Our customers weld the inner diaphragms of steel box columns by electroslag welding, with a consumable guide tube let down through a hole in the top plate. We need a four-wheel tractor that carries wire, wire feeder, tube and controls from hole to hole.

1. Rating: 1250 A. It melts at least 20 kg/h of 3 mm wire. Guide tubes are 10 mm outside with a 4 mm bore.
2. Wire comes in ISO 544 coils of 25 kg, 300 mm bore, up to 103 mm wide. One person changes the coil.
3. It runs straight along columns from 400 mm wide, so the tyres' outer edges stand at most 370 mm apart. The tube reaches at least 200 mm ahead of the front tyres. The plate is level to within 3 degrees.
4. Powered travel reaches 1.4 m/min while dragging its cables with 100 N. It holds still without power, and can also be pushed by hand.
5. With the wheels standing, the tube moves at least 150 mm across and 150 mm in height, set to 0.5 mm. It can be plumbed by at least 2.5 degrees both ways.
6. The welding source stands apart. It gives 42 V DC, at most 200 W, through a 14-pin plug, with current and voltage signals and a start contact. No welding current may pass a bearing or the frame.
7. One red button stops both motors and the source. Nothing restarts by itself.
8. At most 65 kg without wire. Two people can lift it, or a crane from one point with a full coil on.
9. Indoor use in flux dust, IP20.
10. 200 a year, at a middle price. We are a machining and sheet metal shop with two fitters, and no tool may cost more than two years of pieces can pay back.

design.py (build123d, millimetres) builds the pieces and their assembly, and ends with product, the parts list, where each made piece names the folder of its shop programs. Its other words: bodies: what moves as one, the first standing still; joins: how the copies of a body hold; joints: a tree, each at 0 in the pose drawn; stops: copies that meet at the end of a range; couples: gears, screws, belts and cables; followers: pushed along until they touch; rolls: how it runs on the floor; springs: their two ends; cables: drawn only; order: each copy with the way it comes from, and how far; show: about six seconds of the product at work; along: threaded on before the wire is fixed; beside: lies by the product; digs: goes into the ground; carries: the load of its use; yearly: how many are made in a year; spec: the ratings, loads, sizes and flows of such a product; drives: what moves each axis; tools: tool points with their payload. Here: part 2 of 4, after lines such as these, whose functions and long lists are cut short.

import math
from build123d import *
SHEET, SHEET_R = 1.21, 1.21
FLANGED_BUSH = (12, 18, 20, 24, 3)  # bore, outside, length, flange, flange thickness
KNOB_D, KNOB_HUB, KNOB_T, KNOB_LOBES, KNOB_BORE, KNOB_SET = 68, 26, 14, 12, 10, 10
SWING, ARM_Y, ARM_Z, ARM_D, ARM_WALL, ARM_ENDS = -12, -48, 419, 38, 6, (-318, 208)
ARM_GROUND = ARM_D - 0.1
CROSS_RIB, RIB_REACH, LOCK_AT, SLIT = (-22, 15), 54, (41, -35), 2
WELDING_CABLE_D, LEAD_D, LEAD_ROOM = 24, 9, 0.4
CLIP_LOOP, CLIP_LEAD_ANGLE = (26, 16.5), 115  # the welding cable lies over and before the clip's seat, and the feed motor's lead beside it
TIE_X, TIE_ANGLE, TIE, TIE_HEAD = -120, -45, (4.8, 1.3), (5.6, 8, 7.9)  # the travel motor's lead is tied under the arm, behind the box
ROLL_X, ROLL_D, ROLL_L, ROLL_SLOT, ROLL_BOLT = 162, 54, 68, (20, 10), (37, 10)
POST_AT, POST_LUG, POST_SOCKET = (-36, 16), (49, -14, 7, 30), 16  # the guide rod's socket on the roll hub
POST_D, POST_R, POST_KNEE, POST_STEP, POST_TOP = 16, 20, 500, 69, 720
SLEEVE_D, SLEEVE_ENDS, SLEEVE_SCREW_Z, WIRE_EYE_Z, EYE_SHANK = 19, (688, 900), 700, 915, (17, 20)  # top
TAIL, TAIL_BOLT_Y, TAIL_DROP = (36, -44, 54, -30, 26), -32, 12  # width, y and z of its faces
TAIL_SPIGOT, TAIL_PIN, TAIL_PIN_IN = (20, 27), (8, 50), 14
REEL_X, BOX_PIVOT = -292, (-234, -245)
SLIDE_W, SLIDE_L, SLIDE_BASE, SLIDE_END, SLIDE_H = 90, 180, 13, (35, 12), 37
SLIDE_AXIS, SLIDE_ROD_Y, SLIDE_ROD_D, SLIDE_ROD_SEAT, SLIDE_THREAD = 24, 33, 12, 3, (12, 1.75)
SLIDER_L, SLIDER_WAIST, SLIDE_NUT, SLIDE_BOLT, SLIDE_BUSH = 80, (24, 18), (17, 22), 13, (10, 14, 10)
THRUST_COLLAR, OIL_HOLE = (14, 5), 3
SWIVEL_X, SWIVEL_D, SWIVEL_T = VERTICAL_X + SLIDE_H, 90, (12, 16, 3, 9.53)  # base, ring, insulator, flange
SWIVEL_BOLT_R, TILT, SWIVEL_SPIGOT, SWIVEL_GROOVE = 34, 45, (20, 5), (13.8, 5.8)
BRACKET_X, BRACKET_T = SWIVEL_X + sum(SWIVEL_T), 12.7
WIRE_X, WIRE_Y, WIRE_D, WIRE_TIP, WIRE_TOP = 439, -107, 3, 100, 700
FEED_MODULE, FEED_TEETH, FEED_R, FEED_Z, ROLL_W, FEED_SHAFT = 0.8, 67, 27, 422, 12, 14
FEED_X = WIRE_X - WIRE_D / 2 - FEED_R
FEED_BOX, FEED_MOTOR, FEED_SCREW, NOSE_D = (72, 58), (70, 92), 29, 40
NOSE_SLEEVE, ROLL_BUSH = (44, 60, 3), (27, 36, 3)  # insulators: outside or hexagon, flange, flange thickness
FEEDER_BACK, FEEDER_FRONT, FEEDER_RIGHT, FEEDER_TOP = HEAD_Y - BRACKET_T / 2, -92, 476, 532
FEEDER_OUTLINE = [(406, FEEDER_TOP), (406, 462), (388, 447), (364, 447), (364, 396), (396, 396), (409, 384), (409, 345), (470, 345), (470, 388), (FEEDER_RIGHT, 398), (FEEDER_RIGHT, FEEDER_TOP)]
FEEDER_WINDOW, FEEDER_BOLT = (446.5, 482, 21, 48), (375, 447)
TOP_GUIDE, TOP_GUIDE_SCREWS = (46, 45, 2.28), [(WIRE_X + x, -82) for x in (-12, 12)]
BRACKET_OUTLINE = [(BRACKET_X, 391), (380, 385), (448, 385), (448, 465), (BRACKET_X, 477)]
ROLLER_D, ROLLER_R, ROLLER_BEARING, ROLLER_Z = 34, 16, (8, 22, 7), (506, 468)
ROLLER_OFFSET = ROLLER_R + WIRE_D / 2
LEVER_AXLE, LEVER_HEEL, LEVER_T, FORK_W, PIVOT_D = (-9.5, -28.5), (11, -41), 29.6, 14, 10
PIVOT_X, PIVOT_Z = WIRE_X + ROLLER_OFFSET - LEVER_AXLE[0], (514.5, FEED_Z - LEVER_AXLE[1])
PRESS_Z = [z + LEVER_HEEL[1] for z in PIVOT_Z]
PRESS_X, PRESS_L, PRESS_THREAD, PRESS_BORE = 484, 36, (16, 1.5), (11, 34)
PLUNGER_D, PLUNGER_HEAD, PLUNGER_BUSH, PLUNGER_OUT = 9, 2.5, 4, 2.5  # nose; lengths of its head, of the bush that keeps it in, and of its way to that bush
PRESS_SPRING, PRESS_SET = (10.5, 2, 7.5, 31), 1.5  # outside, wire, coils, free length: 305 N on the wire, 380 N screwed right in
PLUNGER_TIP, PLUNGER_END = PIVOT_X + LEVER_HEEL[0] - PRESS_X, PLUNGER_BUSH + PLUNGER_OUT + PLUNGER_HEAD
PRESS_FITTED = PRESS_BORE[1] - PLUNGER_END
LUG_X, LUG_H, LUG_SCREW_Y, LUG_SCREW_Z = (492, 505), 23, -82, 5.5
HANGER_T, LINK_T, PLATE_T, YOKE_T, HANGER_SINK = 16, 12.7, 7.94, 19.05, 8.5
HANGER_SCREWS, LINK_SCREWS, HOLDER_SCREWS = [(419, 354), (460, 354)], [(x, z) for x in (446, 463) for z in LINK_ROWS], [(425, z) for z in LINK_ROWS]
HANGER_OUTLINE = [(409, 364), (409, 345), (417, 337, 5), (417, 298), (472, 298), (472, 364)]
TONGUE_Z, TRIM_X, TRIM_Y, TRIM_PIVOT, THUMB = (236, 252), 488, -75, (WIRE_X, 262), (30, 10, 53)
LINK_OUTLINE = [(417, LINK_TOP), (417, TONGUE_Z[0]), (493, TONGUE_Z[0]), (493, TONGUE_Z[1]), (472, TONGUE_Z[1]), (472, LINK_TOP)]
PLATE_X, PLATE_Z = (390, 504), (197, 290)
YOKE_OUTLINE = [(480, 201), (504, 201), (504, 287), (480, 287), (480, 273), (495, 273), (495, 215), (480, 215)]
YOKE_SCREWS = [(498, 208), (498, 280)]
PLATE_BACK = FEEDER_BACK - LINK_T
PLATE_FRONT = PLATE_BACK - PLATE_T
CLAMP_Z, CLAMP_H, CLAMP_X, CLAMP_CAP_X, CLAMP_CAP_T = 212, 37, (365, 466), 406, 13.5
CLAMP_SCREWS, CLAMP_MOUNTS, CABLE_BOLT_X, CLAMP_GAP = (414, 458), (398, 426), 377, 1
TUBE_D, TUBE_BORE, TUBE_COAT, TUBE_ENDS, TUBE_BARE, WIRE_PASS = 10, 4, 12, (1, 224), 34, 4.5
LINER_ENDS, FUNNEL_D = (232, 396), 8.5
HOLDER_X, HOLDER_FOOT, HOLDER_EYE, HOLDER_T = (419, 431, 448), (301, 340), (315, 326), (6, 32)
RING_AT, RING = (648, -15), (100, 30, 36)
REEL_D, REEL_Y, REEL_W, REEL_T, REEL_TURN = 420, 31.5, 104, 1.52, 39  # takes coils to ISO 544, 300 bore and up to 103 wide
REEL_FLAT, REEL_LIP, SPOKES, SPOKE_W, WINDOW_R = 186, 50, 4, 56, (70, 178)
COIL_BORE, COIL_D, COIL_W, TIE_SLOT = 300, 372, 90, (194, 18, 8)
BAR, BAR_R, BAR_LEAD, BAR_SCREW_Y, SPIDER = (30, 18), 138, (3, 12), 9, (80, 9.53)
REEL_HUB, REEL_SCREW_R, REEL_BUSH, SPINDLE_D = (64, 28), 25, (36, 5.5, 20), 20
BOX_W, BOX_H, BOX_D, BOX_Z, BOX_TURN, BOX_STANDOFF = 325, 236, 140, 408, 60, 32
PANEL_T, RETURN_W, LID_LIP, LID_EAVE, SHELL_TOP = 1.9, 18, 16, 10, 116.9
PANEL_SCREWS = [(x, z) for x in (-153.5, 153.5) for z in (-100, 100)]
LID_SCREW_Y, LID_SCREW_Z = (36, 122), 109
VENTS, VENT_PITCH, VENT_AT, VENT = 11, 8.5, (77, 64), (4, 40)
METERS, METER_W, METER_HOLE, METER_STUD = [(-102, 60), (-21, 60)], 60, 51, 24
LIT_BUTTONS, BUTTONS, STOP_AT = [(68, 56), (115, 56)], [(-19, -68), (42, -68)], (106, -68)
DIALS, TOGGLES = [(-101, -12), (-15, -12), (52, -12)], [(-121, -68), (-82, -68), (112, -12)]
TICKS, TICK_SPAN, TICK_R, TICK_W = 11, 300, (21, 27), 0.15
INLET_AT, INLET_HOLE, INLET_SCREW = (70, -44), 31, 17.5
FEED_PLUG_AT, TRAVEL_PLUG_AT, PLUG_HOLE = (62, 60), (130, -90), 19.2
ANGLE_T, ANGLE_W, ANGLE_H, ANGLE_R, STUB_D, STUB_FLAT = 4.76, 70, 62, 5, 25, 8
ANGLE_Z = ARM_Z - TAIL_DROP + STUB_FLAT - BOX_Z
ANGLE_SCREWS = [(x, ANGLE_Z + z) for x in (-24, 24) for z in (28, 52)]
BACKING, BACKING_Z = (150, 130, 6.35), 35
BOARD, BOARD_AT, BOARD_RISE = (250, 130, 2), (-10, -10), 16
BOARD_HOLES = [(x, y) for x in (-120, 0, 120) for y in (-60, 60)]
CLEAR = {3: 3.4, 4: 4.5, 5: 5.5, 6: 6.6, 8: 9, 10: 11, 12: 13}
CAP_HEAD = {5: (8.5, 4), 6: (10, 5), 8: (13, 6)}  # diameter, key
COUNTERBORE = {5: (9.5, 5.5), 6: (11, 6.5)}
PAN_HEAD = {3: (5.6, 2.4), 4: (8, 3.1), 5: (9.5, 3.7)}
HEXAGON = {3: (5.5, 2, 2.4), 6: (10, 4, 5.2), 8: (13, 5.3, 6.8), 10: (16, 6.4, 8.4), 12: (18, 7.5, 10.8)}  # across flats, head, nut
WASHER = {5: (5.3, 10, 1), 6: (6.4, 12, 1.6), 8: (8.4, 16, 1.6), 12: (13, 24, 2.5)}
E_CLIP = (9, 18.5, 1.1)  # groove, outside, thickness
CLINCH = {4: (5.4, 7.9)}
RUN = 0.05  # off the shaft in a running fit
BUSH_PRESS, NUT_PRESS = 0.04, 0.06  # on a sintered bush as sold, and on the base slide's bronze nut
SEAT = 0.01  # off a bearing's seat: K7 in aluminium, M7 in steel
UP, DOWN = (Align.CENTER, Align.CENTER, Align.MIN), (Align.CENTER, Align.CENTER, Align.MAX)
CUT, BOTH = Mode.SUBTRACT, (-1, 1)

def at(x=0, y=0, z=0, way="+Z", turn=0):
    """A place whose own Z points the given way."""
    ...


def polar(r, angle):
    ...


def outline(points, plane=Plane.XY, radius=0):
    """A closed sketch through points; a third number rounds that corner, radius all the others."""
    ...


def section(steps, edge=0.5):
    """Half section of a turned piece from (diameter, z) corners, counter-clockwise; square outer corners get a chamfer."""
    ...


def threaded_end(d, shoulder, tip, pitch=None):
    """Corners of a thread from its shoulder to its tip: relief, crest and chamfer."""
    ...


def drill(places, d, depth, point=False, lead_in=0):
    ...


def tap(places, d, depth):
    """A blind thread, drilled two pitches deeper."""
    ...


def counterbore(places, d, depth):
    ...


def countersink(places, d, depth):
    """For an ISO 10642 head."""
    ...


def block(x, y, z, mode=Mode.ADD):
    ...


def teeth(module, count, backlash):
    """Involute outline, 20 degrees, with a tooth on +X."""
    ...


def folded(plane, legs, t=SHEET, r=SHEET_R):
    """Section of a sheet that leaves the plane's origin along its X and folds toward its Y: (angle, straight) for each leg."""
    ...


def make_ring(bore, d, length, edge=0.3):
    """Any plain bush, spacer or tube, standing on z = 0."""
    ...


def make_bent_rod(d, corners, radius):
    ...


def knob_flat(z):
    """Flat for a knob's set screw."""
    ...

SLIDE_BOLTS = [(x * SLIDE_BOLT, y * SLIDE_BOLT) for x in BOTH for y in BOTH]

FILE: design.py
def make_roll_hub():
    """Pinched on the arm's end. The slot that frees its jaws also takes the stop screw."""
    (slot, slot_w), (bolt_x, jaw), (reach, low, high, lug_l) = ROLL_SLOT, ROLL_BOLT, POST_LUG
    with BuildPart() as hub:
        for length, lugs in ((ROLL_L, []), (lug_l, [(-reach, low, high)]), (slot, [(bolt_x + 8, -jaw, jaw)])):
            with BuildSketch() as plan:
                Circle(ROLL_D / 2)
                for x, a, b in lugs:
                    add(outline([(0, a), (x, a, 3), (x, b, 3), (0, b)]))
                    fillet([v for v in plan.vertices() if abs(math.hypot(v.X, v.Y) - ROLL_D / 2) < 0.01 and abs(v.Y) > 1], 8)
            extrude(amount=length)
        drill([at(way="-Z")], ARM_D, ARM_ENDS[1] - ROLL_X, lead_in=0.5)
        block((-CAP_HEAD[6][0] / 2, ROLL_D), (-ROLL_D, ROLL_D), (slot - 0.1, slot + slot_w + 0.1), CUT)
        block((0, ROLL_D), (-SLIT / 2, SLIT / 2), (0, slot), CUT)
        drill([at(bolt_x, jaw, slot / 2, "+Y")], CLEAR[8], jaw)
        drill([at(bolt_x, 0, slot / 2, "+Y")], 8, jaw)
        drill([at(POST_AT[0], high + 3, POST_AT[1], "+Y")], POST_D + 0.1, POST_SOCKET + 3)
        drill([at(POST_AT[0], high - POST_SOCKET / 2, 0, "-Z")], 5, POST_AT[1] - 4)
        tap([at(x, y, ROLL_L) for x, y in SLIDE_BOLTS], 6, 15)
    return hub.part


EYE_SCREW_Z = SLEEVE_ENDS[1] - EYE_SHANK[1] / 2
POST_FOOT = ARM_Z + POST_LUG[2] - POST_SOCKET
POST_CORNERS = [(0, 0, POST_FOOT), (0, 0, POST_KNEE), (POST_STEP, 0, POST_KNEE), (POST_STEP, 0, POST_TOP)]


def make_guide_rod():
    with BuildPart() as rod:
        add(make_bent_rod(POST_D, POST_CORNERS, POST_R))
        tap([at(POST_STEP - POST_D / 2, 0, SLEEVE_SCREW_Z, "-X")], 5, 8)
    return rod.part


def make_guide_sleeve():
    with BuildPart() as sleeve:
        add(make_ring(POST_D + 0.2, SLEEVE_D, SLEEVE_ENDS[1] - SLEEVE_ENDS[0], 0))
        drill([at(-SLEEVE_D / 2, 0, SLEEVE_SCREW_Z - SLEEVE_ENDS[0], "-X")], CLEAR[5], 4)
        drill([at(z=SLEEVE_ENDS[1] - SLEEVE_ENDS[0])], EYE_SHANK[0], EYE_SHANK[1] + 2)  # seat of the wire eye
        drill([at(-SLEEVE_D / 2, 0, EYE_SCREW_Z - SLEEVE_ENDS[0], "-X")], CLEAR[4], 4)
    return sleeve.part


def make_wire_eye():
    """Insulating plug that leads the wire over the head."""
    height, shank, length = WIRE_EYE_Z - SLEEVE_ENDS[1], EYE_SHANK[0] - 0.1, EYE_SHANK[1]
    with BuildPart() as eye:
        revolve(section([(0, -length), (shank, -length), (shank, 0), (22, 0), (22, 2 * height), (0, 2 * height)], 1), Axis.Z)
        drill([at(11, 0, height, "+X")], 10, 22)
        tap([at(-EYE_SHANK[0] / 2, 0, -length / 2, "-X")], 4, 11)
    return eye.part


def make_tail_clamp():
    """Pinched and pinned on the arm; carries the reel spindle or the box stub, which a cross pin clocks."""
    width, front, back, low, high = TAIL
    with BuildPart() as clamp:
        extrude(outline([(front, low), (back, low), (back, high), (front, high)], Plane.YZ, 4), width / 2, both=True)
        drill([at(width / 2, way="+X"), at(-width / 2, way="-X")], ARM_D, width, lead_in=0.5)
        drill([at(0, TAIL_BOLT_Y, high)], CLEAR[8], high)
        drill([at(0, TAIL_BOLT_Y)], 8, -low)
        block((-width, width), (front, 0), (-SLIT / 2, SLIT / 2), CUT)
        drill([at(0, back, -TAIL_DROP, "+Y")], TAIL_SPIGOT[0], TAIL_SPIGOT[1] + 1, lead_in=0.5)
        drill([at(0, y, high) for y in (0, back - TAIL_PIN_IN)], TAIL_PIN[0], high - low)
    return clamp.part


# ======== Head slides and swivel ========

def make_slide_base():
    with BuildPart() as base:
        block((0, SLIDE_BASE), (-SLIDE_W / 2, SLIDE_W / 2), (-SLIDE_L / 2, SLIDE_L / 2))
        counterbore([at(SLIDE_BASE, y, z, "+X") for y, z in SLIDE_BOLTS], 6, SLIDE_BASE)
        tap([at(SLIDE_BASE / 2, s * SLIDE_ROD_Y, end * SLIDE_L / 2, way) for s in BOTH for end, way in ((1, "+Z"), (-1, "-Z"))], 5, 11)
    return base.part


END_SCREWS = [(x, s * SLIDE_ROD_Y) for x in (SLIDE_BASE / 2, SLIDE_AXIS) for s in BOTH]


def make_slide_end():
    height, t = SLIDE_END
    with BuildPart() as end:
        block((0, height), (-SLIDE_W / 2, SLIDE_W / 2), (0, t))
        counterbore([at(x, y, t) for x, y in END_SCREWS], 5, t)
        drill([at(SLIDE_AXIS, s * SLIDE_ROD_Y, 0, "-Z") for s in BOTH], SLIDE_ROD_D, SLIDE_ROD_SEAT, lead_in=0.3)
        drill([at(SLIDE_AXIS, way="-Z")], *SLIDE_BUSH[1:], lead_in=0.5)
        drill([at(SLIDE_AXIS, way="-Z")], CLEAR[10], t)  # the shoulder behind the bush takes the screw's thrust
    return end.part


def make_slide_rod():
    d, half = SLIDE_ROD_D - RUN, SLIDE_L / 2 + SLIDE_ROD_SEAT
    with BuildPart() as rod:
        revolve(section([(0, -half), (d, -half), (d, half), (0, half)]), Axis.Z)
        tap([at(z=half), at(z=-half, way="-Z")], 5, 14)
    return rod.part


SLIDE_KNOB_Z, SLIDE_SHOULDER = SLIDE_L / 2 + SLIDE_END[1] + 0.3, SLIDE_L / 2 - 0.1 - THRUST_COLLAR[1]
NUT_Z = THRUST_COLLAR[1] + 0.5 - SLIDER_L / 2


def slide_screw(knobs):
    d, journal, shoulder = SLIDE_THREAD[0], KNOB_BORE - RUN, SLIDE_SHOULDER
    low, high = (SLIDE_KNOB_Z + 22 * (side in knobs) for side in BOTH)
    with BuildPart() as screw:
        revolve(section([(0, -low), (journal, -low), (journal, -shoulder), (d, -shoulder), (d, shoulder), (journal, shoulder), (journal, high), (0, high)], 0.3), Axis.Z)
        for side in knobs:
            knob_flat(side * (SLIDE_KNOB_Z + KNOB_SET))
    return screw.part


def make_cross_screw():
    return slide_screw((1,))


def make_vertical_screw():
    return slide_screw(BOTH)


def make_thrust_collar():
    """Fixed on a journal against the thread's end; its whole face runs on the bush, 2.5 MPa under the head's weight."""
    return make_ring(KNOB_BORE, *THRUST_COLLAR)


def make_slide_nut():
    """A slip fit in the iron slider, set with retaining compound."""
    return make_ring(SLIDE_THREAD[0], SLIDE_NUT[0] - RUN, SLIDE_NUT[1], 0.5)


def make_slider():
    (waist_y, waist_z), y, z = SLIDER_WAIST, SLIDE_W / 2, SLIDER_L / 2
    half = [(y, -z), (y, -waist_z), (waist_y, -waist_z, 5), (waist_y, waist_z, 5), (y, waist_z), (y, z)]
    with BuildPart() as slider:
        extrude(outline(half + [(-p[0], -p[1], *p[2:]) for p in half], Plane.YZ.offset(SLIDE_BASE + 0.5)), SLIDE_H - SLIDE_BASE - 0.5)
        drill([at(SLIDE_AXIS, s * SLIDE_ROD_Y, -z, "-Z") for s in BOTH], SLIDE_ROD_D, SLIDER_L, lead_in=0.5)
        drill([at(SLIDE_AXIS, 0, z)], THRUST_COLLAR[0] + 0.5, SLIDER_L)
        drill([at(SLIDE_AXIS, 0, -z, "-Z")], SLIDE_NUT[0], z + NUT_Z + SLIDE_NUT[1], lead_in=0.5)  # the head's weight seats the nut
        drill([at(SLIDE_AXIS, s * y, end * (z + waist_z) / 2, way) for s, way in zip(BOTH, ("-Y", "+Y")) for end in BOTH], OIL_HOLE, y - SLIDE_ROD_Y, lead_in=1.5)
        tap([at(SLIDE_H, a, b, "+X") for a, b in SLIDE_BOLTS], 6, 15)
    return slider.part


SWIVEL_BOLTS = [(s * SWIVEL_BOLT_R, 0) for s in BOTH]


def make_swivel_base():
    """The clamp bolts run in its arc slots, their heads in the grooves behind."""
    t, (spigot, rise), (groove_w, groove_t), slot_w = SWIVEL_T[0], SWIVEL_SPIGOT, SWIVEL_GROOVE, 8.4
    reach = TILT - math.degrees((slot_w - 8) / 2 / SWIVEL_BOLT_R)
    with BuildPart() as base:
        revolve(section([(0, 0), (SWIVEL_D, 0), (SWIVEL_D, t), (spigot - RUN, t), (spigot - RUN, t + rise), (0, t + rise)]), Axis.Z)
        for width, angle, depth in ((slot_w, reach, t), (groove_w, TILT + 3, groove_t)):
            with BuildSketch():
                for middle in (0, 180):
                    SlotArc(Edge.make_three_point_arc(*[polar(SWIVEL_BOLT_R, middle + s * angle) for s in (-1, 0, 1)]), width)
            extrude(amount=depth, mode=CUT)
        counterbore([at(x, y, t) for x, y in SLIDE_BOLTS], 6, t)
    return base.part


def make_swivel_ring():
    t, spigot = SWIVEL_T[1], SWIVEL_SPIGOT[0]
    with BuildPart() as ring:
        revolve(section([(spigot, 0), (SWIVEL_D, 0), (SWIVEL_D, t), (spigot, t)]), Axis.Z)
        drill([at(x, y, t) for x, y in SWIVEL_BOLTS], 8.2, t)
    return ring.part


def make_insulating_disc():
    with BuildPart() as disc:
        revolve(section([(0, 0), (SWIVEL_D, 0), (SWIVEL_D, SWIVEL_T[2]), (0, SWIVEL_T[2])], 0), Axis.Z)
        drill([at(x, y, SWIVEL_T[2]) for x, y in SWIVEL_BOLTS], 8.2, SWIVEL_T[2])
    return disc.part


def make_bolt_sleeve():
    with BuildPart() as sleeve:  # insulates a swivel bolt from the bracket
        revolve(section([(8.2, -9), (10.8, -9), (10.8, 0), (18, 0), (18, 2), (8.2, 2)], 0.3), Axis.Z)
    return sleeve.part


def make_bracket_flange():
    with BuildPart() as flange:
        Cylinder(SWIVEL_D / 2, SWIVEL_T[3], align=UP)
        drill([at(x, y, SWIVEL_T[3]) for x, y in SWIVEL_BOLTS + [polar(SWIVEL_BOLT_R, a) for a in (50, 130, 230, 310)]], CLEAR[10], SWIVEL_T[3])
    return flange.part


# ======== Feeder. Its plates are drawn in the arm's X and Z, with their own Z toward the front ========

FEED_SCREWS = [(x * FEED_SCREW, y * FEED_SCREW) for x in BOTH for y in BOTH]


def make_bracket_plate():
    with BuildPart() as plate:
        extrude(outline(BRACKET_OUTLINE), BRACKET_T)
        drill([at(FEED_X, FEED_Z, BRACKET_T)], NOSE_D + 0.4, BRACKET_T)
        countersink([at(FEED_X + x, FEED_Z + y, BRACKET_T) for x, y in FEED_SCREWS], 5, BRACKET_T)
    return plate.part


MOTOR_FACE = FEEDER_BACK + NOSE_SLEEVE[2] + BRACKET_T
NOSE_L, ROLL_BACK = MOTOR_FACE - FEEDER_FRONT, MOTOR_FACE - WIRE_Y - ROLL_W / 2


def make_feed_motor():
    (width, length), (d, motor_l) = FEED_BOX, FEED_MOTOR
    with BuildPart() as motor:  # gearbox and nose
        Box(width, width, length, align=DOWN)
        fillet(motor.edges().filter_by(Axis.Z), 6)
        revolve(section([(0, -length - motor_l), (d - 8, -length - motor_l), (d - 8, 20 - length - motor_l), (d, 20 - length - motor_l), (d, -length), (NOSE_D - RUN, -length), (NOSE_D - RUN, NOSE_L), (0, NOSE_L)], 1), Axis.Z)
        drill([at(z=NOSE_L)], 20.1, NOSE_L)
        drill([at(x, y) for x, y in FEED_SCREWS], 5, 15)
    return motor.part


def make_feed_output():
    shoulder, end = ROLL_BACK - ROLL_BUSH[2], ROLL_BACK + ROLL_W - 0.5
    with BuildPart() as shaft:  # with its square end
        revolve(section([(0, 0.1), (20, 0.1), (20, shoulder), (0, shoulder)]), Axis.Z)
        with BuildSketch(Plane.XY.offset(shoulder)):
            RectangleRounded(FEED_SHAFT, FEED_SHAFT, 2.5)
        extrude(amount=end - shoulder)
        drill([at(z=end)], 5, 14)
    return shaft.part


def make_feed_roll_bush():
    """Drives the live roll and insulates it from the motor's shaft."""
    across, flange, t = ROLL_BUSH
    with BuildPart() as bush:
        Cylinder(flange / 2, t, align=DOWN)
        hexagon(across - 0.1, 0, ROLL_W - 0.2)
        fillet([edge for edge in bush.edges().filter_by(Axis.Z) if edge.center().Z > 0], 3)
        with BuildSketch():
            RectangleRounded(FEED_SHAFT + RUN, FEED_SHAFT + RUN, 2)
        extrude(amount=ROLL_W, both=True, mode=CUT)
    return bush.part


def make_feed_roll():
    with BuildPart() as roll:
        extrude(teeth(FEED_MODULE, FEED_TEETH, 0), ROLL_W / 2, both=True)
        with BuildSketch(Plane.XY.offset(-WIRE_D / 2 - 0.5)):  # the wire's track
            Circle(FEED_R + 2)
            Circle(FEED_R, mode=CUT)
        extrude(amount=WIRE_D + 1, mode=CUT)
        hexagon(ROLL_BUSH[0], -ROLL_W / 2, ROLL_W, CUT)
    return roll.part


def make_roll_cap():
    return make_ring(CLEAR[5], 36, 5, 0.8)


FEEDER_T = FEEDER_BACK - FEEDER_FRONT
FEEDER_STUDS = [(WIRE_X - ROLLER_OFFSET, z) for z in ROLLER_Z] + [(PIVOT_X, z) for z in PIVOT_Z]
LUG_SCREWS = [z + s * LUG_SCREW_Z for z in PRESS_Z for s in BOTH]


def make_nose_sleeve():
    """Insulates the feeder body, which the wire makes live, from the motor and its bracket."""
    (d, flange, t), bore = NOSE_SLEEVE, NOSE_D - 0.1
    with BuildPart() as sleeve:
        revolve(section([(bore, -t), (flange, -t), (flange, 0), (d - RUN, 0), (d - RUN, FEEDER_T), (bore, FEEDER_T)]), Axis.Z)
    return sleeve.part


def make_feeder_body():
    (x, z, width, height), (bolt_x, bolt_z), middle = FEEDER_WINDOW, FEEDER_BOLT, FEEDER_T / 2 + 1
    with BuildPart() as body:
        extrude(outline([(*p, 8 if k in (1, 2, 5, 6, 9) else 2) for k, p in enumerate(FEEDER_OUTLINE)]), FEEDER_T)
        with BuildSketch():
            with Locations((x, z)):
                RectangleRounded(width, height, 5)
        extrude(amount=FEEDER_T, mode=CUT)
        drill([at(FEED_X, FEED_Z, 0, "-Z")], NOSE_SLEEVE[0], FEEDER_T, lead_in=0.5)
        drill([at(*p, FEEDER_T) for p in FEEDER_STUDS], 8, FEEDER_T)
        drill([at(*p, FEEDER_T) for p in HANGER_SCREWS], CLEAR[6], FEEDER_T)
        drill([at(*p, FEEDER_T) for p in HANGER_SCREWS], COUNTERBORE[6][0], HANGER_SINK)
        drill([at(bolt_x, bolt_z, middle, "+Y")], CLEAR[8], bolt_z - FEED_Z)
        drill([at(bolt_x, FEED_Z, middle, "+Y")], 8, 30)
        block((bolt_x - 20, FEED_X), (FEED_Z - SLIT / 2, FEED_Z + SLIT / 2), (0, FEEDER_T), CUT)
        tap([at(FEEDER_RIGHT, z, FEEDER_BACK - LUG_SCREW_Y, "+X") for z in LUG_SCREWS], 5, 13)
        tap([at(a, FEEDER_TOP, FEEDER_BACK - b, "+Y") for a, b in TOP_GUIDE_SCREWS], 4, 9)
    return body.part


def make_top_guide():
    """Leads the wire into the rollers. Drawn in the arm's X and Y."""
    width, length, t = TOP_GUIDE
    with BuildPart() as guide:
        with BuildSketch():
            with Locations((WIRE_X, FEEDER_BACK - length / 2)):
                RectangleRounded(width, length, 2)
        extrude(amount=t)
        drill([at(WIRE_X, WIRE_Y, t)], 2 * WIRE_D, t)
        drill([at(*p, t) for p in TOP_GUIDE_SCREWS], CLEAR[4], t)
    return guide.part


def make_roller():
    half, track, seat, width = ROLL_W / 2, WIRE_D / 2 + 0.5, ROLLER_BEARING[1] - SEAT, ROLLER_BEARING[2]
    with BuildPart() as roller:
        revolve(section([(seat - 3, -half), (ROLLER_D, -half), (ROLLER_D, -track), (2 * ROLLER_R, -track), (2 * ROLLER_R, track), (ROLLER_D, track), (ROLLER_D, half), (seat, half), (seat, -width / 2), (seat - 3, -width / 2)], 0), Axis.Z)
        drill([at(z=half)], seat, 1, lead_in=0.5)
        chamfer([e for e in roller.edges().filter_by(GeomType.CIRCLE) if e.radius > ROLLER_D / 2 - 0.1 and abs(e.arc_center.Z) > track + 1], 0.8)
    return roller.part


ROLLER_GAP, STUD_SPACER = (FORK_W - ROLLER_BEARING[2]) / 2, FEEDER_FRONT - WIRE_Y - ROLLER_BEARING[2] / 2


def make_fork_spacer():
    return make_ring(ROLLER_BEARING[0] + 0.1, 12, ROLLER_GAP - 0.05)


def make_stud_spacer():
    return make_ring(ROLLER_BEARING[0] + 0.1, 12, STUD_SPACER)


def slotted_stud(shank):
    """M8 below z = 0, then the given shank, under a slotted head."""
    top = shank[-1][1]
    with BuildPart() as stud:
        revolve(section([(0, -14), *threaded_end(8, 0, -14), *shank, (17, top), (17, top + 4), (0, top + 4)]), Axis.Z)
        block((-9, 9), (-0.8, 0.8), (top + 2, top + 4), CUT)
    return stud.part


def make_roller_stud():
    shaft, seat = ROLLER_BEARING[0] - 0.02, STUD_SPACER + ROLLER_BEARING[2]
    return slotted_stud([(shaft, 0), (shaft, seat), (12, seat), (12, seat + ROLLER_GAP)])


def make_lever_pivot():
    return slotted_stud([(PIVOT_D - RUN, 0), (PIVOT_D - RUN, LEVER_T + 0.4)])


def make_pressure_lever():
    heel_x = LEVER_HEEL[0]
    with BuildPart() as lever:
        extrude(outline([(heel_x, 10, 10), (-7.5, 10, 10), (-26, -32, 17), (-14, -50, 10), (heel_x, -50, 6)]), LEVER_T / 2, both=True)
        with BuildSketch(Plane.YZ.offset(heel_x - 3)):  # the fork
            with Locations((-49, 0)):
                RectangleRounded(80, FORK_W, 5)
        extrude(amount=-40, mode=CUT)
        drill([at(z=LEVER_T / 2)], PIVOT_D, LEVER_T, lead_in=0.5)
        drill([at(*LEVER_AXLE, LEVER_T / 2)], ROLLER_BEARING[0], LEVER_T, lead_in=0.3)
    return lever.part


def make_pressure_lug():
    """Drawn in the arm's X and Y."""
    (near, far), front = LUG_X, WIRE_Y - 12
    with BuildPart() as lug:
        extrude(outline([(FEEDER_RIGHT, FEEDER_BACK), (FEEDER_RIGHT, FEEDER_FRONT), (near, FEEDER_FRONT, 5), (near, front, 1), (far, front, 1), (far, FEEDER_BACK, 1)]), LUG_H / 2, both=True)
        drill([at(far, WIRE_Y, 0, "+X")], PRESS_THREAD[0], far - near + 2)
        counterbore([at(far, LUG_SCREW_Y, s * LUG_SCREW_Z, "+X") for s in BOTH], 5, far - FEEDER_RIGHT)
    return lug.part


def make_pressure_screw():
    """Hollow, for the spring and plunger, and reamed for the bush."""
    d, (bore, depth) = PRESS_THREAD[0], PRESS_BORE
    with BuildPart() as screw:
        revolve(section([(bore, 0), (d - 2, 0), (d, 1), (d, PRESS_L - 1), (d - 2, PRESS_L), *threaded_end(8, PRESS_L, PRESS_L + 12), (0, PRESS_L + 12), (0, depth), (bore, depth)], 0.3), Axis.Z)
    return screw.part


def make_plunger():
    """Its head stays behind the bush in the screw's mouth."""
    d, head, neck = PLUNGER_D - 0.1, PRESS_BORE[0] - 0.1, PLUNGER_END - PLUNGER_HEAD
    with BuildPart() as plunger:
        revolve(section([(0, PLUNGER_TIP), (3, PLUNGER_TIP), (7, PLUNGER_TIP + 1), (d, PLUNGER_TIP + 3), (d, neck), (head, neck), (head, PLUNGER_END), (0, PLUNGER_END)], 0.2), Axis.Z)
    return plunger.part


def make_plunger_bush():
    return make_ring(PLUNGER_D, PRESS_BORE[0] + BUSH_PRESS, PLUNGER_BUSH, 0.2)


def make_pressure_spring():
    return make_ring(PRESS_SPRING[0] - 2 * PRESS_SPRING[1], PRESS_SPRING[0], PRESS_FITTED, 0)


def make_hanger():
    """Insulates the tube clamp from the feeder, so that no welding current passes the rollers' and the motor's bearings."""
    with BuildPart() as hanger:
        extrude(outline(HANGER_OUTLINE, radius=2), HANGER_T)
        drill([at(*p, HANGER_T) for p in HANGER_SCREWS + LINK_SCREWS], CLEAR[6], HANGER_T)
    return hanger.part


def make_link():
    """Its tongue lies between the two thumb screws."""
    with BuildPart() as link:
        extrude(outline(LINK_OUTLINE, radius=2), LINK_T)
        countersink([at(*p, LINK_T) for p in LINK_SCREWS], 6, LINK_T)
        drill([at(*TRIM_PIVOT, LINK_T)], 8.2, LINK_T)
        drill([at(*p, LINK_T) for p in HOLDER_SCREWS], 5, LINK_T)
    return link.part


HOLDER_Z, HOLDER_REACH = sum(HOLDER_EYE) / 2, PLATE_BACK - WIRE_Y


def make_liner_holder():
    (left, middle, right), (foot_low, foot_high), (low, high), (t, height) = HOLDER_X, HOLDER_FOOT, HOLDER_EYE, HOLDER_T
    with BuildPart() as holder:
        extrude(outline([(left, foot_low), (middle, foot_low), (middle, low, 5), (right, low), (right, high), (middle, high, 5), (middle, foot_high), (left, foot_high)]), t)
        block((left, right), HOLDER_EYE, (0, height))
        drill([at(*p, t) for p in HOLDER_SCREWS], CLEAR[5], t)
        drill([at(WIRE_X, high, HOLDER_REACH, "+Y")], TUBE_D + 0.1, high - low)
        drill([at(WIRE_X, HOLDER_Z, height)], 4, height - HOLDER_REACH)
    return holder.part


def make_wire_liner():
    """Its 60 degree funnel catches a wire that comes 2.7 mm off line."""
    length, depth = LINER_ENDS[1] - LINER_ENDS[0], (FUNNEL_D - TUBE_BORE) / 2 / math.tan(math.radians(30))
    with BuildPart() as liner:
        revolve(section([(TUBE_BORE, 0), (TUBE_D, 0), (TUBE_D, length), (FUNNEL_D, length), (TUBE_BORE, length - depth)], 0), Axis.Z)
    return liner.part


def make_clamp_plate():
    (left, right), (low, high) = PLATE_X, PLATE_Z
    with BuildPart() as plate:
        extrude(outline([(left, low), (right, low), (right, high), (left, high)], radius=1), PLATE_T)
        drill([at(*TRIM_PIVOT, PLATE_T)], 8, PLATE_T)
        drill([at(*p, PLATE_T) for p in YOKE_SCREWS], 5, PLATE_T)
        drill([at(x, CLAMP_Z, PLATE_T) for x in CLAMP_MOUNTS], CLEAR[6], PLATE_T)
    return plate.part


def make_trim_yoke():
    with BuildPart() as yoke:
        extrude(outline(YOKE_OUTLINE, radius=2), YOKE_T)
        drill([at(TRIM_X, YOKE_OUTLINE[2][1], YOKE_T - TRIM_Y + PLATE_BACK, "+Y")], 8, 90)
        drill([at(*p, YOKE_T) for p in YOKE_SCREWS], CLEAR[5], YOKE_T)
    return yoke.part


def make_thumb_screw():
    d, t, length = THUMB
    with BuildPart() as screw:
        revolve(section([(0, 0), *threaded_end(8, length - 11, 0), (10, length - 11), (10, length), (d, length), (d, length + t), (d - 6, length + t), (d - 6, length + t - 3), (0, length + t - 3)]), Axis.Z)
    return screw.part


def tube_seat():
    """The guide tube goes in from below as far as the shoulder; the wire comes through a funnel above it."""
    drill([at(WIRE_X, WIRE_Y, -CLAMP_H / 2, "-Z")], TUBE_D, TUBE_ENDS[1] - CLAMP_Z + CLAMP_H / 2)
    drill([at(WIRE_X, WIRE_Y, CLAMP_H / 2)], WIRE_PASS, CLAMP_H, lead_in=(FUNNEL_D - WIRE_PASS) / 2)

def make_tube_clamp():
    """Drawn in the arm's X and Y. The welding cable bolts to its free end."""
    front = WIRE_Y + CLAMP_GAP / 2
    with BuildPart() as clamp:
        block(CLAMP_X, (front, PLATE_FRONT), (-CLAMP_H / 2, CLAMP_H / 2))
        tube_seat()
        drill([at(x, front, 0, "-Y") for x in CLAMP_SCREWS], 6, PLATE_FRONT - front)
        tap([at(x, PLATE_FRONT, 0, "+Y") for x in CLAMP_MOUNTS], 6, 9.5)
        drill([at(CABLE_BOLT_X, front, 0, "-Y")], 12, PLATE_FRONT - front)
    return clamp.part


CLAMP_CAP_FRONT = WIRE_Y - CLAMP_GAP / 2 - CLAMP_CAP_T


def make_clamp_cap():
    with BuildPart() as cap:
        block((CLAMP_CAP_X, CLAMP_X[1]), (CLAMP_CAP_FRONT, CLAMP_CAP_FRONT + CLAMP_CAP_T), (-CLAMP_H / 2, CLAMP_H / 2))
        tube_seat()
        counterbore([at(x, CLAMP_CAP_FRONT, 0, "-Y") for x in CLAMP_SCREWS], 6, CLAMP_CAP_T)
    return cap.part


def make_guide_tube():
    """A flux-coated consumable with a bare end, sold as long as the joint is deep; drawn down to the top of the work."""
    length = TUBE_ENDS[1] - TUBE_ENDS[0]
    with BuildPart() as tube:
        revolve(section([(TUBE_BORE, 0), (TUBE_COAT, 0), (TUBE_COAT, length - TUBE_BARE - 6), (TUBE_D, length - TUBE_BARE), (TUBE_D, length), (TUBE_BORE, length)], 0), Axis.Z)
    return tube.part


def make_run_off_ring():
    d, bore, height = RING
    with BuildPart() as ring:
        add(make_ring(bore, d, height, 1))
        drill([at(d / 2, 0, height / 2, "+X")], 8, 20, point=True)  # takes a lifting rod
    return ring.part


# ======== Reel ========

REEL_LIP_R = (REEL_D / 2 - REEL_FLAT) / math.sin(math.radians(REEL_LIP)) - REEL_T
HUB_SCREWS = [polar(REEL_SCREW_R, 360 * k / SPOKES) for k in range(SPOKES)]
BARS = [Rot(0, 0, 360 * k / SPOKES) * Pos(BAR_R, 0) for k in range(SPOKES)]
BAR_SCREWS, BAR_STUDS = ([tuple((bar * Pos(0, y)).position)[:2] for bar in BARS for y in across] for across in ((-BAR_SCREW_Y, BAR_SCREW_Y), (0,)))


def reel_dish():
    """A flat disc whose rim curls away from the coil."""
    with BuildPart() as dish:
        with BuildSketch(Plane.XZ):
            Rectangle(REEL_FLAT, REEL_T, align=(Align.MIN, Align.MIN))
            add(folded(Plane.XY.shift_origin((REEL_FLAT, 0, 0)), [(REEL_LIP, 4)], REEL_T, REEL_LIP_R))
            Rectangle(REEL_D, REEL_D, mode=Mode.INTERSECT)
        revolve(axis=Axis.Z)
    return dish.part


def reel_windows():
    with BuildSketch() as windows:
        Circle(WINDOW_R[1])
        Circle(WINDOW_R[0], mode=CUT)
        with PolarLocations(REEL_D / 4, SPOKES):
            Rectangle(REEL_D / 2, SPOKE_W, mode=CUT)
        fillet(windows.vertices(), 14)
    return windows.sketch


def make_reel_flange():
    with BuildPart() as flange:
        add(reel_dish())
        extrude(reel_windows(), REEL_T, mode=CUT)
        drill([at(z=REEL_T)], REEL_BUSH[0] + 2, REEL_T)
        drill([at(*p, REEL_T) for p in HUB_SCREWS + BAR_SCREWS], CLEAR[5], REEL_T)
        drill([at(*p, REEL_T) for p in BAR_STUDS], CLEAR[6], REEL_T)
        with BuildSketch():  # slots for the coil's ties
            with PolarLocations(TIE_SLOT[0], SPOKES):
                SlotOverall(*TIE_SLOT[1:], rotation=90)
        extrude(amount=REEL_LIP_R, mode=CUT)
    return flange.part


def make_reel_spider():
    """Carries the bars, and the coil on them, while the outer flange is off."""
    d, t = SPIDER
    with BuildPart() as spider:
        with BuildSketch() as plan:
            Circle(d / 2)
            with PolarLocations(0, 2, angular_range=180):
                RectangleRounded(2 * BAR_R + BAR[1], BAR[0], 2)
            fillet([v for v in plan.vertices() if abs(math.hypot(v.X, v.Y) - d / 2) < 0.01 and min(abs(v.X), abs(v.Y)) > 1], 8)
        extrude(amount=t)
        drill([at(z=t)], REEL_BUSH[0] + 2, t)
        drill([at(*p, t) for p in HUB_SCREWS + BAR_SCREWS], CLEAR[5], t)
    return spider.part


def make_reel_hub():
    with BuildPart() as hub:
        add(make_ring(REEL_HUB[1], REEL_HUB[0], REEL_W, 0.5))
        tap([at(*p, 0, "-Z") for p in HUB_SCREWS], 5, 16)
    return hub.part


def make_coil_bar():
    """The four stand 2 mm clear of the coil's bore and lead it on. The stud in the free end takes the outer flange and a wing nut."""
    (width, t), (drop, lead) = BAR, BAR_LEAD
    with BuildPart() as bar:
        extrude(outline([(-t / 2, 0), (t / 2, 0), (t / 2, REEL_W - lead), (t / 2 - drop, REEL_W), (-t / 2, REEL_W)], Plane.XZ), width / 2, both=True)
        tap([at(0, s * BAR_SCREW_Y, 0, "-Z") for s in BOTH], 5, 16)
        tap([at(z=REEL_W)], 6, 16)
    return bar.part


def make_reel_bush():
    (d, t, length), seat = REEL_BUSH, REEL_HUB[1] + 0.08
    with BuildPart() as bush:  # insulates the live reel
        revolve(section([(SPINDLE_D + 0.2, -length), (seat, -length), (seat, 0), (d, 0), (d, t), (SPINDLE_D + 0.2, t)]), Axis.Z)
    return bush.part


TAIL_FACE = ARM_Y + TAIL[2]
REEL_END = REEL_Y + REEL_W + REEL_BUSH[1]


def tail_spigot():
    """Corners of the end that stands in a tail clamp, below z = 0."""
    d, length = TAIL_SPIGOT
    return [(0, -length), (d - 0.03, -length), (d - 0.03, 0)]


def make_reel_spindle():
    collar, end = REEL_Y - REEL_BUSH[1] - TAIL_FACE, REEL_END - 1 - TAIL_FACE
    with BuildPart() as spindle:
        revolve(section([*tail_spigot(), (28, 0), (28, collar), (SPINDLE_D, collar), (SPINDLE_D, end), *threaded_end(12, end, end + 22), (0, end + 22)]), Axis.Z)
        drill([at(0, TAIL_SPIGOT[0] / 2, -TAIL_PIN_IN, "+Y")], TAIL_PIN[0], TAIL_SPIGOT[0])
    return spindle.part


def make_wire_coil():
    turns, r = 26, (COIL_BORE / 2, COIL_D / 2)
    outer = [(r[1] - k % 2, COIL_W * k / turns / 2) for k in range(2 * turns + 1)]
    with BuildPart() as coil:
        revolve(outline([(r[0], 0), *outer, (r[0], COIL_W)], Plane.XZ), Axis.Z)
    return coil.part


# ======== Control box ========

STUB_L = 2 * ARM_Y - TAIL_FACE - BOX_PIVOT[1]


def make_box_stub():
    """The pin's hole is drilled with the flats and the swivel's thread, and so keeps them level."""
    with BuildPart() as stub:
        revolve(section([*tail_spigot(), (STUB_D, 0), (STUB_D, STUB_L + 14), (0, STUB_L + 14)]), Axis.Z)
        for side in BOTH:
            block((side * STUB_FLAT, side * STUB_D), (-STUB_D, STUB_D), (STUB_L - 44, STUB_L + 14), CUT)
        drill([at(STUB_FLAT, 0, STUB_L, "+X")], 10, 2 * STUB_FLAT)
        drill([at(TAIL_SPIGOT[0] / 2, 0, -TAIL_PIN_IN, "+X")], TAIL_PIN[0], TAIL_SPIGOT[0])
    return stub.part


def make_box_angle():
    """Turns on the stub under the clamping lever."""
    bend = ANGLE_T + ANGLE_R
    with BuildPart() as angle:
        extrude(outline([(-ANGLE_W / 2, bend), (ANGLE_W / 2, bend), (ANGLE_W / 2, BOX_STANDOFF + 16, 20), (-ANGLE_W / 2, BOX_STANDOFF + 16, 20)]), ANGLE_T)
        extrude(folded(Plane((0, bend, 0), x_dir=(0, -1, 0), z_dir=(-1, 0, 0)), [(90, ANGLE_H - bend)], ANGLE_T, ANGLE_R), ANGLE_W / 2, both=True)
        drill([at(0, BOX_STANDOFF, ANGLE_T)], 10.2, ANGLE_T)
        drill([at(x, ANGLE_T, z - ANGLE_Z, "+Y") for x, z in ANGLE_SCREWS], CLEAR[5], ANGLE_T)
    return angle.part


BEND = SHEET + SHEET_R
SHELL_LOW, SIDE_L, FLOOR_L = BEND - BOX_H / 2, BOX_D - PANEL_T - 2 * BEND, BOX_D - PANEL_T - BEND - 0.2
SIDE_WAYS = ((-1, "-X"), (1, "+X"))
INLET_SCREWS = [(INLET_AT[0] + y * INLET_SCREW, INLET_AT[1] + z * INLET_SCREW) for y in BOTH for z in BOTH]
STANDOFFS = [(BOARD_AT[0] + x, BOARD_AT[1] + y) for x, y in BOARD_HOLES]


def make_box_shell():
    x, middle, half = BOX_W / 2 - BEND, (SHELL_LOW + SHELL_TOP) / 2, (SHELL_TOP - SHELL_LOW) / 2
    with BuildPart() as shell:
        block((-x, x), (BOX_D - SHEET, BOX_D), (SHELL_LOW, SHELL_TOP))
        for side in BOTH:
            extrude(folded(Plane((side * x, BOX_D, middle), x_dir=(side, 0, 0), z_dir=(0, 0, -side)), [(90, SIDE_L), (90, RETURN_W - BEND)]), half, both=True)
        extrude(folded(Plane((0, BOX_D, SHELL_LOW), x_dir=(0, 0, -1), z_dir=(-1, 0, 0)), [(90, FLOOR_L)]), x, both=True)
        with BuildSketch(Plane.YZ):
            with Locations(VENT_AT):
                with GridLocations(VENT_PITCH, 0, VENTS, 1):
                    SlotOverall(VENT[1], VENT[0], rotation=90)
        extrude(amount=BOX_W, both=True, mode=CUT)
        drill([at(x, PANEL_T, z, "-Y") for x, z in PANEL_SCREWS] + [at(s * BOX_W / 2, y, LID_SCREW_Z, way) for s, way in SIDE_WAYS for y in LID_SCREW_Y], CLINCH[4][0], SHEET)
        drill([at(-BOX_W / 2, *INLET_AT, "-X")], INLET_HOLE, SHEET)
        drill([at(-BOX_W / 2, *p, "-X") for p in INLET_SCREWS], CLEAR[3], SHEET)
        drill([at(*FEED_PLUG_AT, -BOX_H / 2, "-Z"), at(TRAVEL_PLUG_AT[0], BOX_D, TRAVEL_PLUG_AT[1], "+Y")], PLUG_HOLE, SHEET)
        drill([at(x, BOX_D, z, "+Y") for x, z in ANGLE_SCREWS], CLEAR[5], SHEET)
        drill([at(x, BOX_D, z, "+Y") for x, z in STANDOFFS], 4.2, SHEET)
    return shell.part


def make_backing_plate():
    """Spreads the angle's load over the box's thin back."""
    width, height, t = BACKING
    with BuildPart() as plate:
        with BuildSketch():
            with Locations((0, BACKING_Z)):
                RectangleRounded(width, height, 8)
        extrude(amount=t)
        drill([at(x, z, t) for x, z in ANGLE_SCREWS], 5, t)
        drill([at(x, z, t) for x, z in STANDOFFS if plate.part.is_inside((x, z, t / 2))], 9, t)
    return plate.part


LID_TOP, LID_FLAT = BOX_H / 2 + 0.2 + SHEET, BOX_W / 2 - SHEET_R


def make_box_lid():
    with BuildPart() as lid:
        block((-LID_FLAT, LID_FLAT), (-LID_EAVE, BOX_D), (LID_TOP - SHEET, LID_TOP))
        for side in BOTH:
            extrude(folded(Plane((side * LID_FLAT, (BOX_D - LID_EAVE) / 2, LID_TOP), x_dir=(side, 0, 0), z_dir=(0, side, 0)), [(90, LID_LIP)]), (BOX_D + LID_EAVE) / 2, both=True)
        low = LID_TOP - BEND - LID_LIP
        extrude(outline([(-LID_EAVE, low), (0, low), (-LID_EAVE, low + LID_EAVE)], Plane.YZ), BOX_W, both=True, mode=CUT)
        drill([at(s * (BOX_W / 2 + SHEET), y, LID_SCREW_Z, way) for s, way in SIDE_WAYS for y in LID_SCREW_Y], CLEAR[4], SHEET)
    return lid.part


METER_STUDS = [(x + s * METER_STUD, z + s * METER_STUD) for x, z in METERS for s in BOTH]
TICK_ANGLES = [90 + TICK_SPAN * (k / (TICKS - 1) - 0.5) for k in range(TICKS)]


def make_panel():
    """Holes of 22.3 mm to IEC 60947-5-1 for buttons and stop; the dials' ticks are engraved."""
    with BuildPart() as panel:
        with BuildSketch():
            RectangleRounded(BOX_W, BOX_H, 1.5)
            for spots, d in ((METERS, METER_HOLE), (METER_STUDS, CLEAR[3]), (LIT_BUTTONS + BUTTONS + [STOP_AT], 22.3), (DIALS, 8.2), (TOGGLES, 12.2), (PANEL_SCREWS, CLEAR[4])):
                with Locations(*spots):
                    Circle(d / 2, mode=CUT)
        extrude(amount=-PANEL_T)
        with BuildSketch():
            with Locations(*DIALS):
                with Locations(*[Rot(0, 0, a) * Pos(sum(TICK_R) / 2, 0) for a in TICK_ANGLES]):
                    Rectangle(TICK_R[1] - TICK_R[0], TICK_W)
        extrude(amount=-0.3, mode=CUT)
    return panel.part


def make_control_board():
    with BuildPart() as board:
        Box(*BOARD, align=UP)
        drill([at(x, y, BOARD[2]) for x, y in BOARD_HOLES], 3.2, BOARD[2])
    return board.part


# ======== Bought parts ========

def hexagon(across, z, height, mode=Mode.ADD):
    with BuildSketch(Plane.XY.offset(z)) as flats:
        RegularPolygon(across / 2, 6, major_radius=False)
    extrude(flats.sketch, height, mode=mode)


def shank(d, length):
    return [(0, -length), (0.8 * d, -length), (d, 0.1 * d - length)]


def make_cap_screw(d, length):
    head, key = CAP_HEAD[d]
    with BuildPart() as screw:
        revolve(section([*shank(d, length), (d, 0), (head, 0), (head, 0.9 * d), (0.9 * head, d), (0, d)], 0), Axis.Z)
        hexagon(key, d, -0.55 * d, CUT)
    return screw.part


def make_countersunk_screw(d, length):
    with BuildPart() as screw:
        revolve(section([*shank(d, length), (d, -0.62 * d), (2.24 * d, 0), (0, 0)], 0), Axis.Z)
        hexagon(d - 2, 0, -0.44 * d, CUT)
    return screw.part


def make_pan_screw(d, length):
    head, height = PAN_HEAD[d]
    with BuildPart() as screw:
        revolve(section([*shank(d, length), (d, 0), (head, 0), (head, height), (0, height)], 0), Axis.Z)
        fillet(screw.edges().group_by(Axis.Z)[-1], 0.5 * height)
        with Locations(at(z=height), at(z=height, turn=90)):
            Box(0.5 * head, 0.2 * d, 0.55 * height, align=DOWN, mode=CUT)
    return screw.part


def make_hexagon_bolt(d, length):
    with BuildPart() as bolt:
        revolve(section([*shank(d, length), (d, 0), (0, 0)], 0), Axis.Z)
        hexagon(HEXAGON[d][0], 0, HEXAGON[d][1])
    return bolt.part


def make_set_screw(d, length):
    with BuildPart() as screw:
        revolve(section([*shank(d, length), (d, 0), (0, 0)], 0), Axis.Z)
        hexagon(d / 2, 0, -2.3, CUT)
    return screw.part


def make_nut(d, across=None, height=None):
    with BuildPart() as nut:
        hexagon(across or HEXAGON[d][0], 0, height or HEXAGON[d][2])
        drill([at(way="-Z")], d, 20)
    return nut.part


def make_lock_nut():
    with BuildPart() as nut:
        add(make_nut(12))
        add(make_ring(12, 17, 14.4, 0))
    return nut.part


def make_dome_nut():
    with BuildPart() as nut:
        hexagon(HEXAGON[10][0], 0, 8)
        revolve(outline([(0, 8), (7.6, 8), (7.6, 20, 7.3), (0, 20)], Plane.XZ), Axis.Z)
        drill([at(way="-Z")], 10, 12)
    return nut.part


def make_wing_nut():
    with BuildPart() as nut:
        Cone(6, 4.8, 7.8, align=UP)
        extrude(outline([(-5, 2.8), (5, 2.8), (15, 10, 1), (15, 15.6, 3), (10, 15.6, 1), (3.5, 7.8), (-3.5, 7.8), (-10, 15.6, 1), (-15, 15.6, 3), (-15, 10, 1)], Plane.XZ), 1.2, both=True)
        drill([at(way="-Z")], 6, 8)
    return nut.part


def make_stud(d, length):
    with BuildPart() as stud:
        revolve(section([*shank(d, length), (d, 0), (0, 0)], 0), Axis.Z)
    return stud.part


def make_washer(d, t=None):
    return make_ring(*WASHER[d][:2], t or WASHER[d][2], 0)


def make_clinch_nut(d):
    neck, body = CLINCH[d]
    with BuildPart() as nut:
        revolve(section([(d, -0.9), (neck, -0.9), (neck, 0), (body, 0), (body, 2), (d, 2)], 0), Axis.Z)
    return nut.part


def make_dowel(d, length):
    with BuildPart() as pin:
        revolve(section([(0, 0), (d, 0), (d, length), (0, length)]), Axis.Z)
    return pin.part


def make_spring_pin(d, length):
    """ISO 8752, as driven in; it springs 0.5 wider when free."""
    wall = 1.5 if d == 8 else 2
    with BuildPart() as pin:
        add(make_ring(d - 2 * wall, d + 0.08, length, 0.4))
        block((0, d), (-0.06 * d, 0.06 * d), (0, length), CUT)
    return pin.part


def make_e_clip():
    with BuildPart() as clip:
        add(make_ring(*E_CLIP, 0))
        block((-4, 4), (0, -E_CLIP[1]), (0, E_CLIP[2]), CUT)
    return clip.part


def make_key(width, length):
    """DIN 6885 A, along Z, its underside at x = 0."""
    with BuildPart() as key:
        with BuildSketch(Plane.YZ):
            SlotOverall(length, width, rotation=90)
        extrude(amount=width)
    return key.part


def make_bearing_ring(sizes, inner):
    bore, d, width = sizes
    race = round(bore + 0.32 * (d - bore), 1)
    return make_ring(bore, race, width, 0.4) if inner else make_ring(race + 0.2, d, width, 0.4)


def make_bush(bore, d, length):
    return make_ring(bore, d + BUSH_PRESS, length)


def make_flanged_bush():
    bore, d, length, flange, t = FLANGED_BUSH
    with BuildPart() as bush:
        revolve(section([(bore, t - length), (d + BUSH_PRESS, t - length), (d + BUSH_PRESS, 0), (flange, 0), (flange, t), (bore, t)], 0.4), Axis.Z)
    return bush.part


def make_eye_bolt():
    with BuildPart() as bolt:
        revolve(section([*shank(12, 20.5), (12, 0), (30, 0), (30, 4.5), (4, 10), (0, 10)], 0), Axis.Z)
        with Locations(at(z=26.5, way="-Y")):
            Torus(21, 5.9)
    return bolt.part


def make_slide_knob():
    """Scalloped bakelite handwheel with a steel bush."""
    top = KNOB_HUB + KNOB_T
    with BuildPart() as knob:
        revolve(outline([(0, 0), (10, 0), (10, KNOB_HUB - 5), (14, KNOB_HUB), (KNOB_D / 2, KNOB_HUB, 1.5), (KNOB_D / 2, top - 1.5, 1.5), (28.5, top - 1.5), (28, top), (26, top), (24.5, top - 3),
                         (14, top - 3), (12.5, top - 0.5), (0, top - 0.5)], Plane.XZ), Axis.Z)
        with PolarLocations(KNOB_D / 2 + 5, KNOB_LOBES):
            Cylinder(8, top, align=UP, mode=CUT)
        drill([at(way="-Z")], KNOB_BORE, 24)
        drill([at(10, 0, KNOB_SET, "+X")], 5, 8)
    return knob.part


def make_pressure_knob():
    with BuildPart() as knob:
        revolve(outline([(0, 0), (21, 0), (21, 17, 2), (16, 17), (15, 15), (0, 15)], Plane.XZ), Axis.Z)
        with PolarLocations(20, 6):
            add(make_dowel(9, 20))
        drill([at(way="-Z")], 8, 13)
    return knob.part


def make_ball_knob():
    with BuildPart() as knob:
        with Locations((0, 0, 10)):
            Sphere(12.5)
        split(bisect_by=Plane.XY)
        drill([at(way="-Z")], 8, 12)
    return knob.part


def make_clamping_lever(stud):
    with BuildPart() as lever:
        revolve(section([*shank(10, stud), (10, 0), (16, 0), (16, 8), (22, 8), (20, 31), (0, 31)], 0), Axis.Z)
        extrude(outline([(0, 16), (12, 16), (78, 40, 2), (78, 47, 2), (12, 29), (0, 29)], Plane.XZ), 6, both=True)
    return lever.part


def make_cable_lug():
    """Palm on z = 0, barrel toward -X."""
    with BuildPart() as lug:
        extrude(outline([(17, -17, 15), (17, 17, 15), (-16, 17), (-32, 10), (-32, -10), (-16, -17)]), 5)
        with Locations(at(-28, 0, 5, "-X")):
            Cone(7, 11, 8, align=UP)
        with Locations(at(-36, 0, 5, "-X")):
            Cylinder(11, 18, align=UP)
        drill([at(z=5)], CLEAR[12], 5)
    return lug.part


def lead_beside(d, angle):
    """Where a motor's lead lies against a round of d."""
    return polar((d + LEAD_D) / 2, angle)


def bundle(d, angle, margin):
    """The outline of a band drawn round a round of d and the lead beside it."""
    with BuildSketch() as band:
        Circle(d / 2 + margin)
        with Locations(lead_beside(d, angle)):
            Circle(LEAD_D / 2 + margin)
        make_hull()
    return band.sketch


def make_cable_clip():
    """Tab on z = 0, loop along X. It closes round the welding cable and the feed motor's lead."""
    with BuildPart() as clip:
        with BuildSketch(Plane.YZ):
            add(Pos(*CLIP_LOOP) * bundle(WELDING_CABLE_D, CLIP_LEAD_ANGLE, 2))
            add(outline([(-5, 0), (5, 0), (14, 4), (20, 4), (20, 7), (13, 7), (4, 2), (-5, 2)]))
            add(Pos(*CLIP_LOOP) * bundle(WELDING_CABLE_D, CLIP_LEAD_ANGLE, LEAD_ROOM), mode=CUT)
        extrude(amount=6, both=True)
        drill([at(z=4)], CLEAR[5], 4)
        drill([at(z=6)], 10, 4)
    return clip.part


def make_cable_tie():
    """Round the arm, which lies along Z, and the travel motor's lead."""
    (width, t), (height, length, across) = TIE, TIE_HEAD
    with BuildPart() as tie:
        with BuildSketch():
            add(bundle(ARM_GROUND, TIE_ANGLE, t))
            add(bundle(ARM_GROUND, TIE_ANGLE, 0), mode=CUT)
        extrude(amount=width / 2, both=True)
        with Locations((0, (ARM_GROUND + height) / 2)):
            Box(length, height, across)
    return tie.part


def make_gland():
    with BuildPart() as gland:
        revolve(section([(9.4, -8), (16, -8), (16, 0), (15.2, 0), (15.2, 5.5), (21.2, 5.5), (21.2, 20), (15.2, 25), (9.4, 25)], 0), Axis.Z)
        hexagon(19, 0, 3.5)
        drill([at(z=25)], 9.4, 33)
    return gland.part


def make_meter_case():
    with BuildPart() as case:
        Box(METER_W - 3, METER_W - 3, 5, align=UP)
        Cylinder(METER_HOLE / 2 - 0.5, 26, align=DOWN)
        with Locations(*[(s * METER_STUD, s * METER_STUD) for s in BOTH]):
            Cylinder(1.5, 10, align=DOWN)
        with Locations(*[(s * 12, 0, -26) for s in BOTH]):
            Cylinder(2, 8, align=DOWN)
    return case.part


def make_meter_movement():
    """The black lower mask, the needle and the scale's ticks."""
    with BuildPart() as movement:
        with BuildSketch(Plane.XY.offset(5)):
            add(outline([(-27, -27), (27, -27), (27, -17), (11, -17), (9, -6), (-9, -6), (-11, -17), (-27, -17)]))
            with Locations(Pos(0, -14) * Rot(0, 0, 115)):
                Rectangle(33, 0.8, align=(Align.MIN, Align.CENTER))
            SlotArc(Edge.make_three_point_arc(*[Vector(polar(32, a)) - Vector(0, 14) for a in (48, 90, 132)]), 0.6)
            with Locations(*[Pos(0, -14) * Rot(0, 0, a) * Pos(33.4, 0) for a in range(50, 131, 10)]):
                Rectangle(3, 0.6)
        extrude(amount=1.5)
    return movement.part


def make_meter_cover():
    with BuildPart() as cover:
        Box(METER_W, METER_W, 11, align=UP)
        chamfer(cover.edges().group_by(Axis.Z)[-1], 1)
        Box(METER_W - 3, METER_W - 3, 9.5, align=UP, mode=CUT)
        with Locations((0, -19, 11)):
            Cylinder(4, 1, align=UP)  # zero screw
    return cover.part


def make_button_body():
    """Bezel, M22 barrel and contact block; the stop has the same."""
    with BuildPart() as body:
        revolve(section([(0, -16), (22, -16), (22, 0), (29.5, 0), (29.5, 10), (27.5, 11), (24, 11), (24, 4), (0, 4)], 0), Axis.Z)
        block((-7, 7), (-8, 8), (-42, -16))
    return body.part


def make_button_cap():
    with BuildPart() as cap:
        revolve(outline([(0, 4), (11.9, 4), (11.9, 11.5, 1.5), (0, 11.5)], Plane.XZ), Axis.Z)
    return cap.part


def make_stop_head():
    with BuildPart() as head:
        revolve(outline([(0, 4), (11.9, 4), (11.9, 16), (20, 16, 1), (20, 26, 4), (0, 28)], Plane.XZ), Axis.Z)
        with BuildSketch(Plane.XY.offset(26)):
            for a in (0, 120, 240):
                SlotArc(Edge.make_three_point_arc(*[polar(12, a + b) for b in (0, 40, 80)]), 1.6)
        extrude(amount=3, mode=CUT)
    return head.part


def make_toggle_switch():
    with BuildPart() as switch:
        Box(19, 29, 18, align=DOWN)
        revolve(outline([(0, 0), (6, 0), (6, 9), (1.8, 9), (2.8, 25, 2), (0, 25)], Plane.XZ), Axis.Z)
    return switch.part


def make_potentiometer():
    with BuildPart() as pot:
        revolve(section([(0, -12), (24, -12), (24, 0), (8, 0), (8, 7), (6, 7), (6, 16), (0, 16)], 0), Axis.Z)
        block((-8, 8), (-18, -11), (-5, -3))
    return pot.part


def make_dial_knob():
    with BuildPart() as knob:
        revolve(outline([(8, 0), (19, 0), (19, 1.5), (15.5, 4), (14.5, 16), (0, 16), (0, 14), (3, 14), (3, 5), (8, 5)], Plane.XZ), Axis.Z)
        with Locations((0, 0, 5)):
            with PolarLocations(17.5, 10):
                Cylinder(3.5, 11, align=UP, mode=CUT)
    return knob.part


def make_dial_cap():
    with BuildPart() as cap:
        with Locations((0, 0, 16)):
            Cone(13, 12.4, 1, align=UP)
    return cap.part


def make_inlet():
    """Square-flange panel socket with an M33 coupling thread."""
    with BuildPart() as inlet:
        with BuildSketch():
            RectangleRounded(44, 44, 4)
            with GridLocations(2 * INLET_SCREW, 2 * INLET_SCREW, 2, 2):
                Circle(CLEAR[3] / 2, mode=CUT)
        extrude(amount=3)
        Cylinder(16.5, 18, align=UP)
        Cylinder(15, 16, align=DOWN)
    return inlet.part


def make_inlet_plug():
    with BuildPart() as plug:
        revolve(section([(33, 6), (41, 6), (41, 31), (35, 31), (35, 56), (31, 60), (31, 78), (25, 78), (25, 90), (0, 90), (0, 18), (33, 18)], 0.8), Axis.Z)
        with Locations((0, 0, 20)):
            with PolarLocations(20.5, 20):
                Box(2, 2.4, 14, mode=CUT)
        for z, reach in ((42, 20), (80, 18)):  # ears of the shell's and the cable clamp's screws
            with Locations(*[at(0, s * (reach - 3), z, "+X") for s in BOTH]):
                Cylinder(4.5, 18)
        block((-5, 5), (-15, 15), (75, 86))
    return plug.part


def make_motor_socket():
    with BuildPart() as socket:
        revolve(section([(0, -13), (19, -13), (19, 0), (24, 0), (24, 2), (20, 2), (20, 9), (0, 9)], 0), Axis.Z)
    return socket.part


def make_motor_plug():
    with BuildPart() as plug:
        revolve(section([(20, 3), (25, 3), (25, 14), (21, 14), (21, 30), (23, 30), (23, 36), (19, 36), (18, 50), (0, 50), (0, 9), (20, 9)], 0.6), Axis.Z)
    return plug.part


# ======== Where the links stand ========

FLIP = Rot(180, 0, 0)
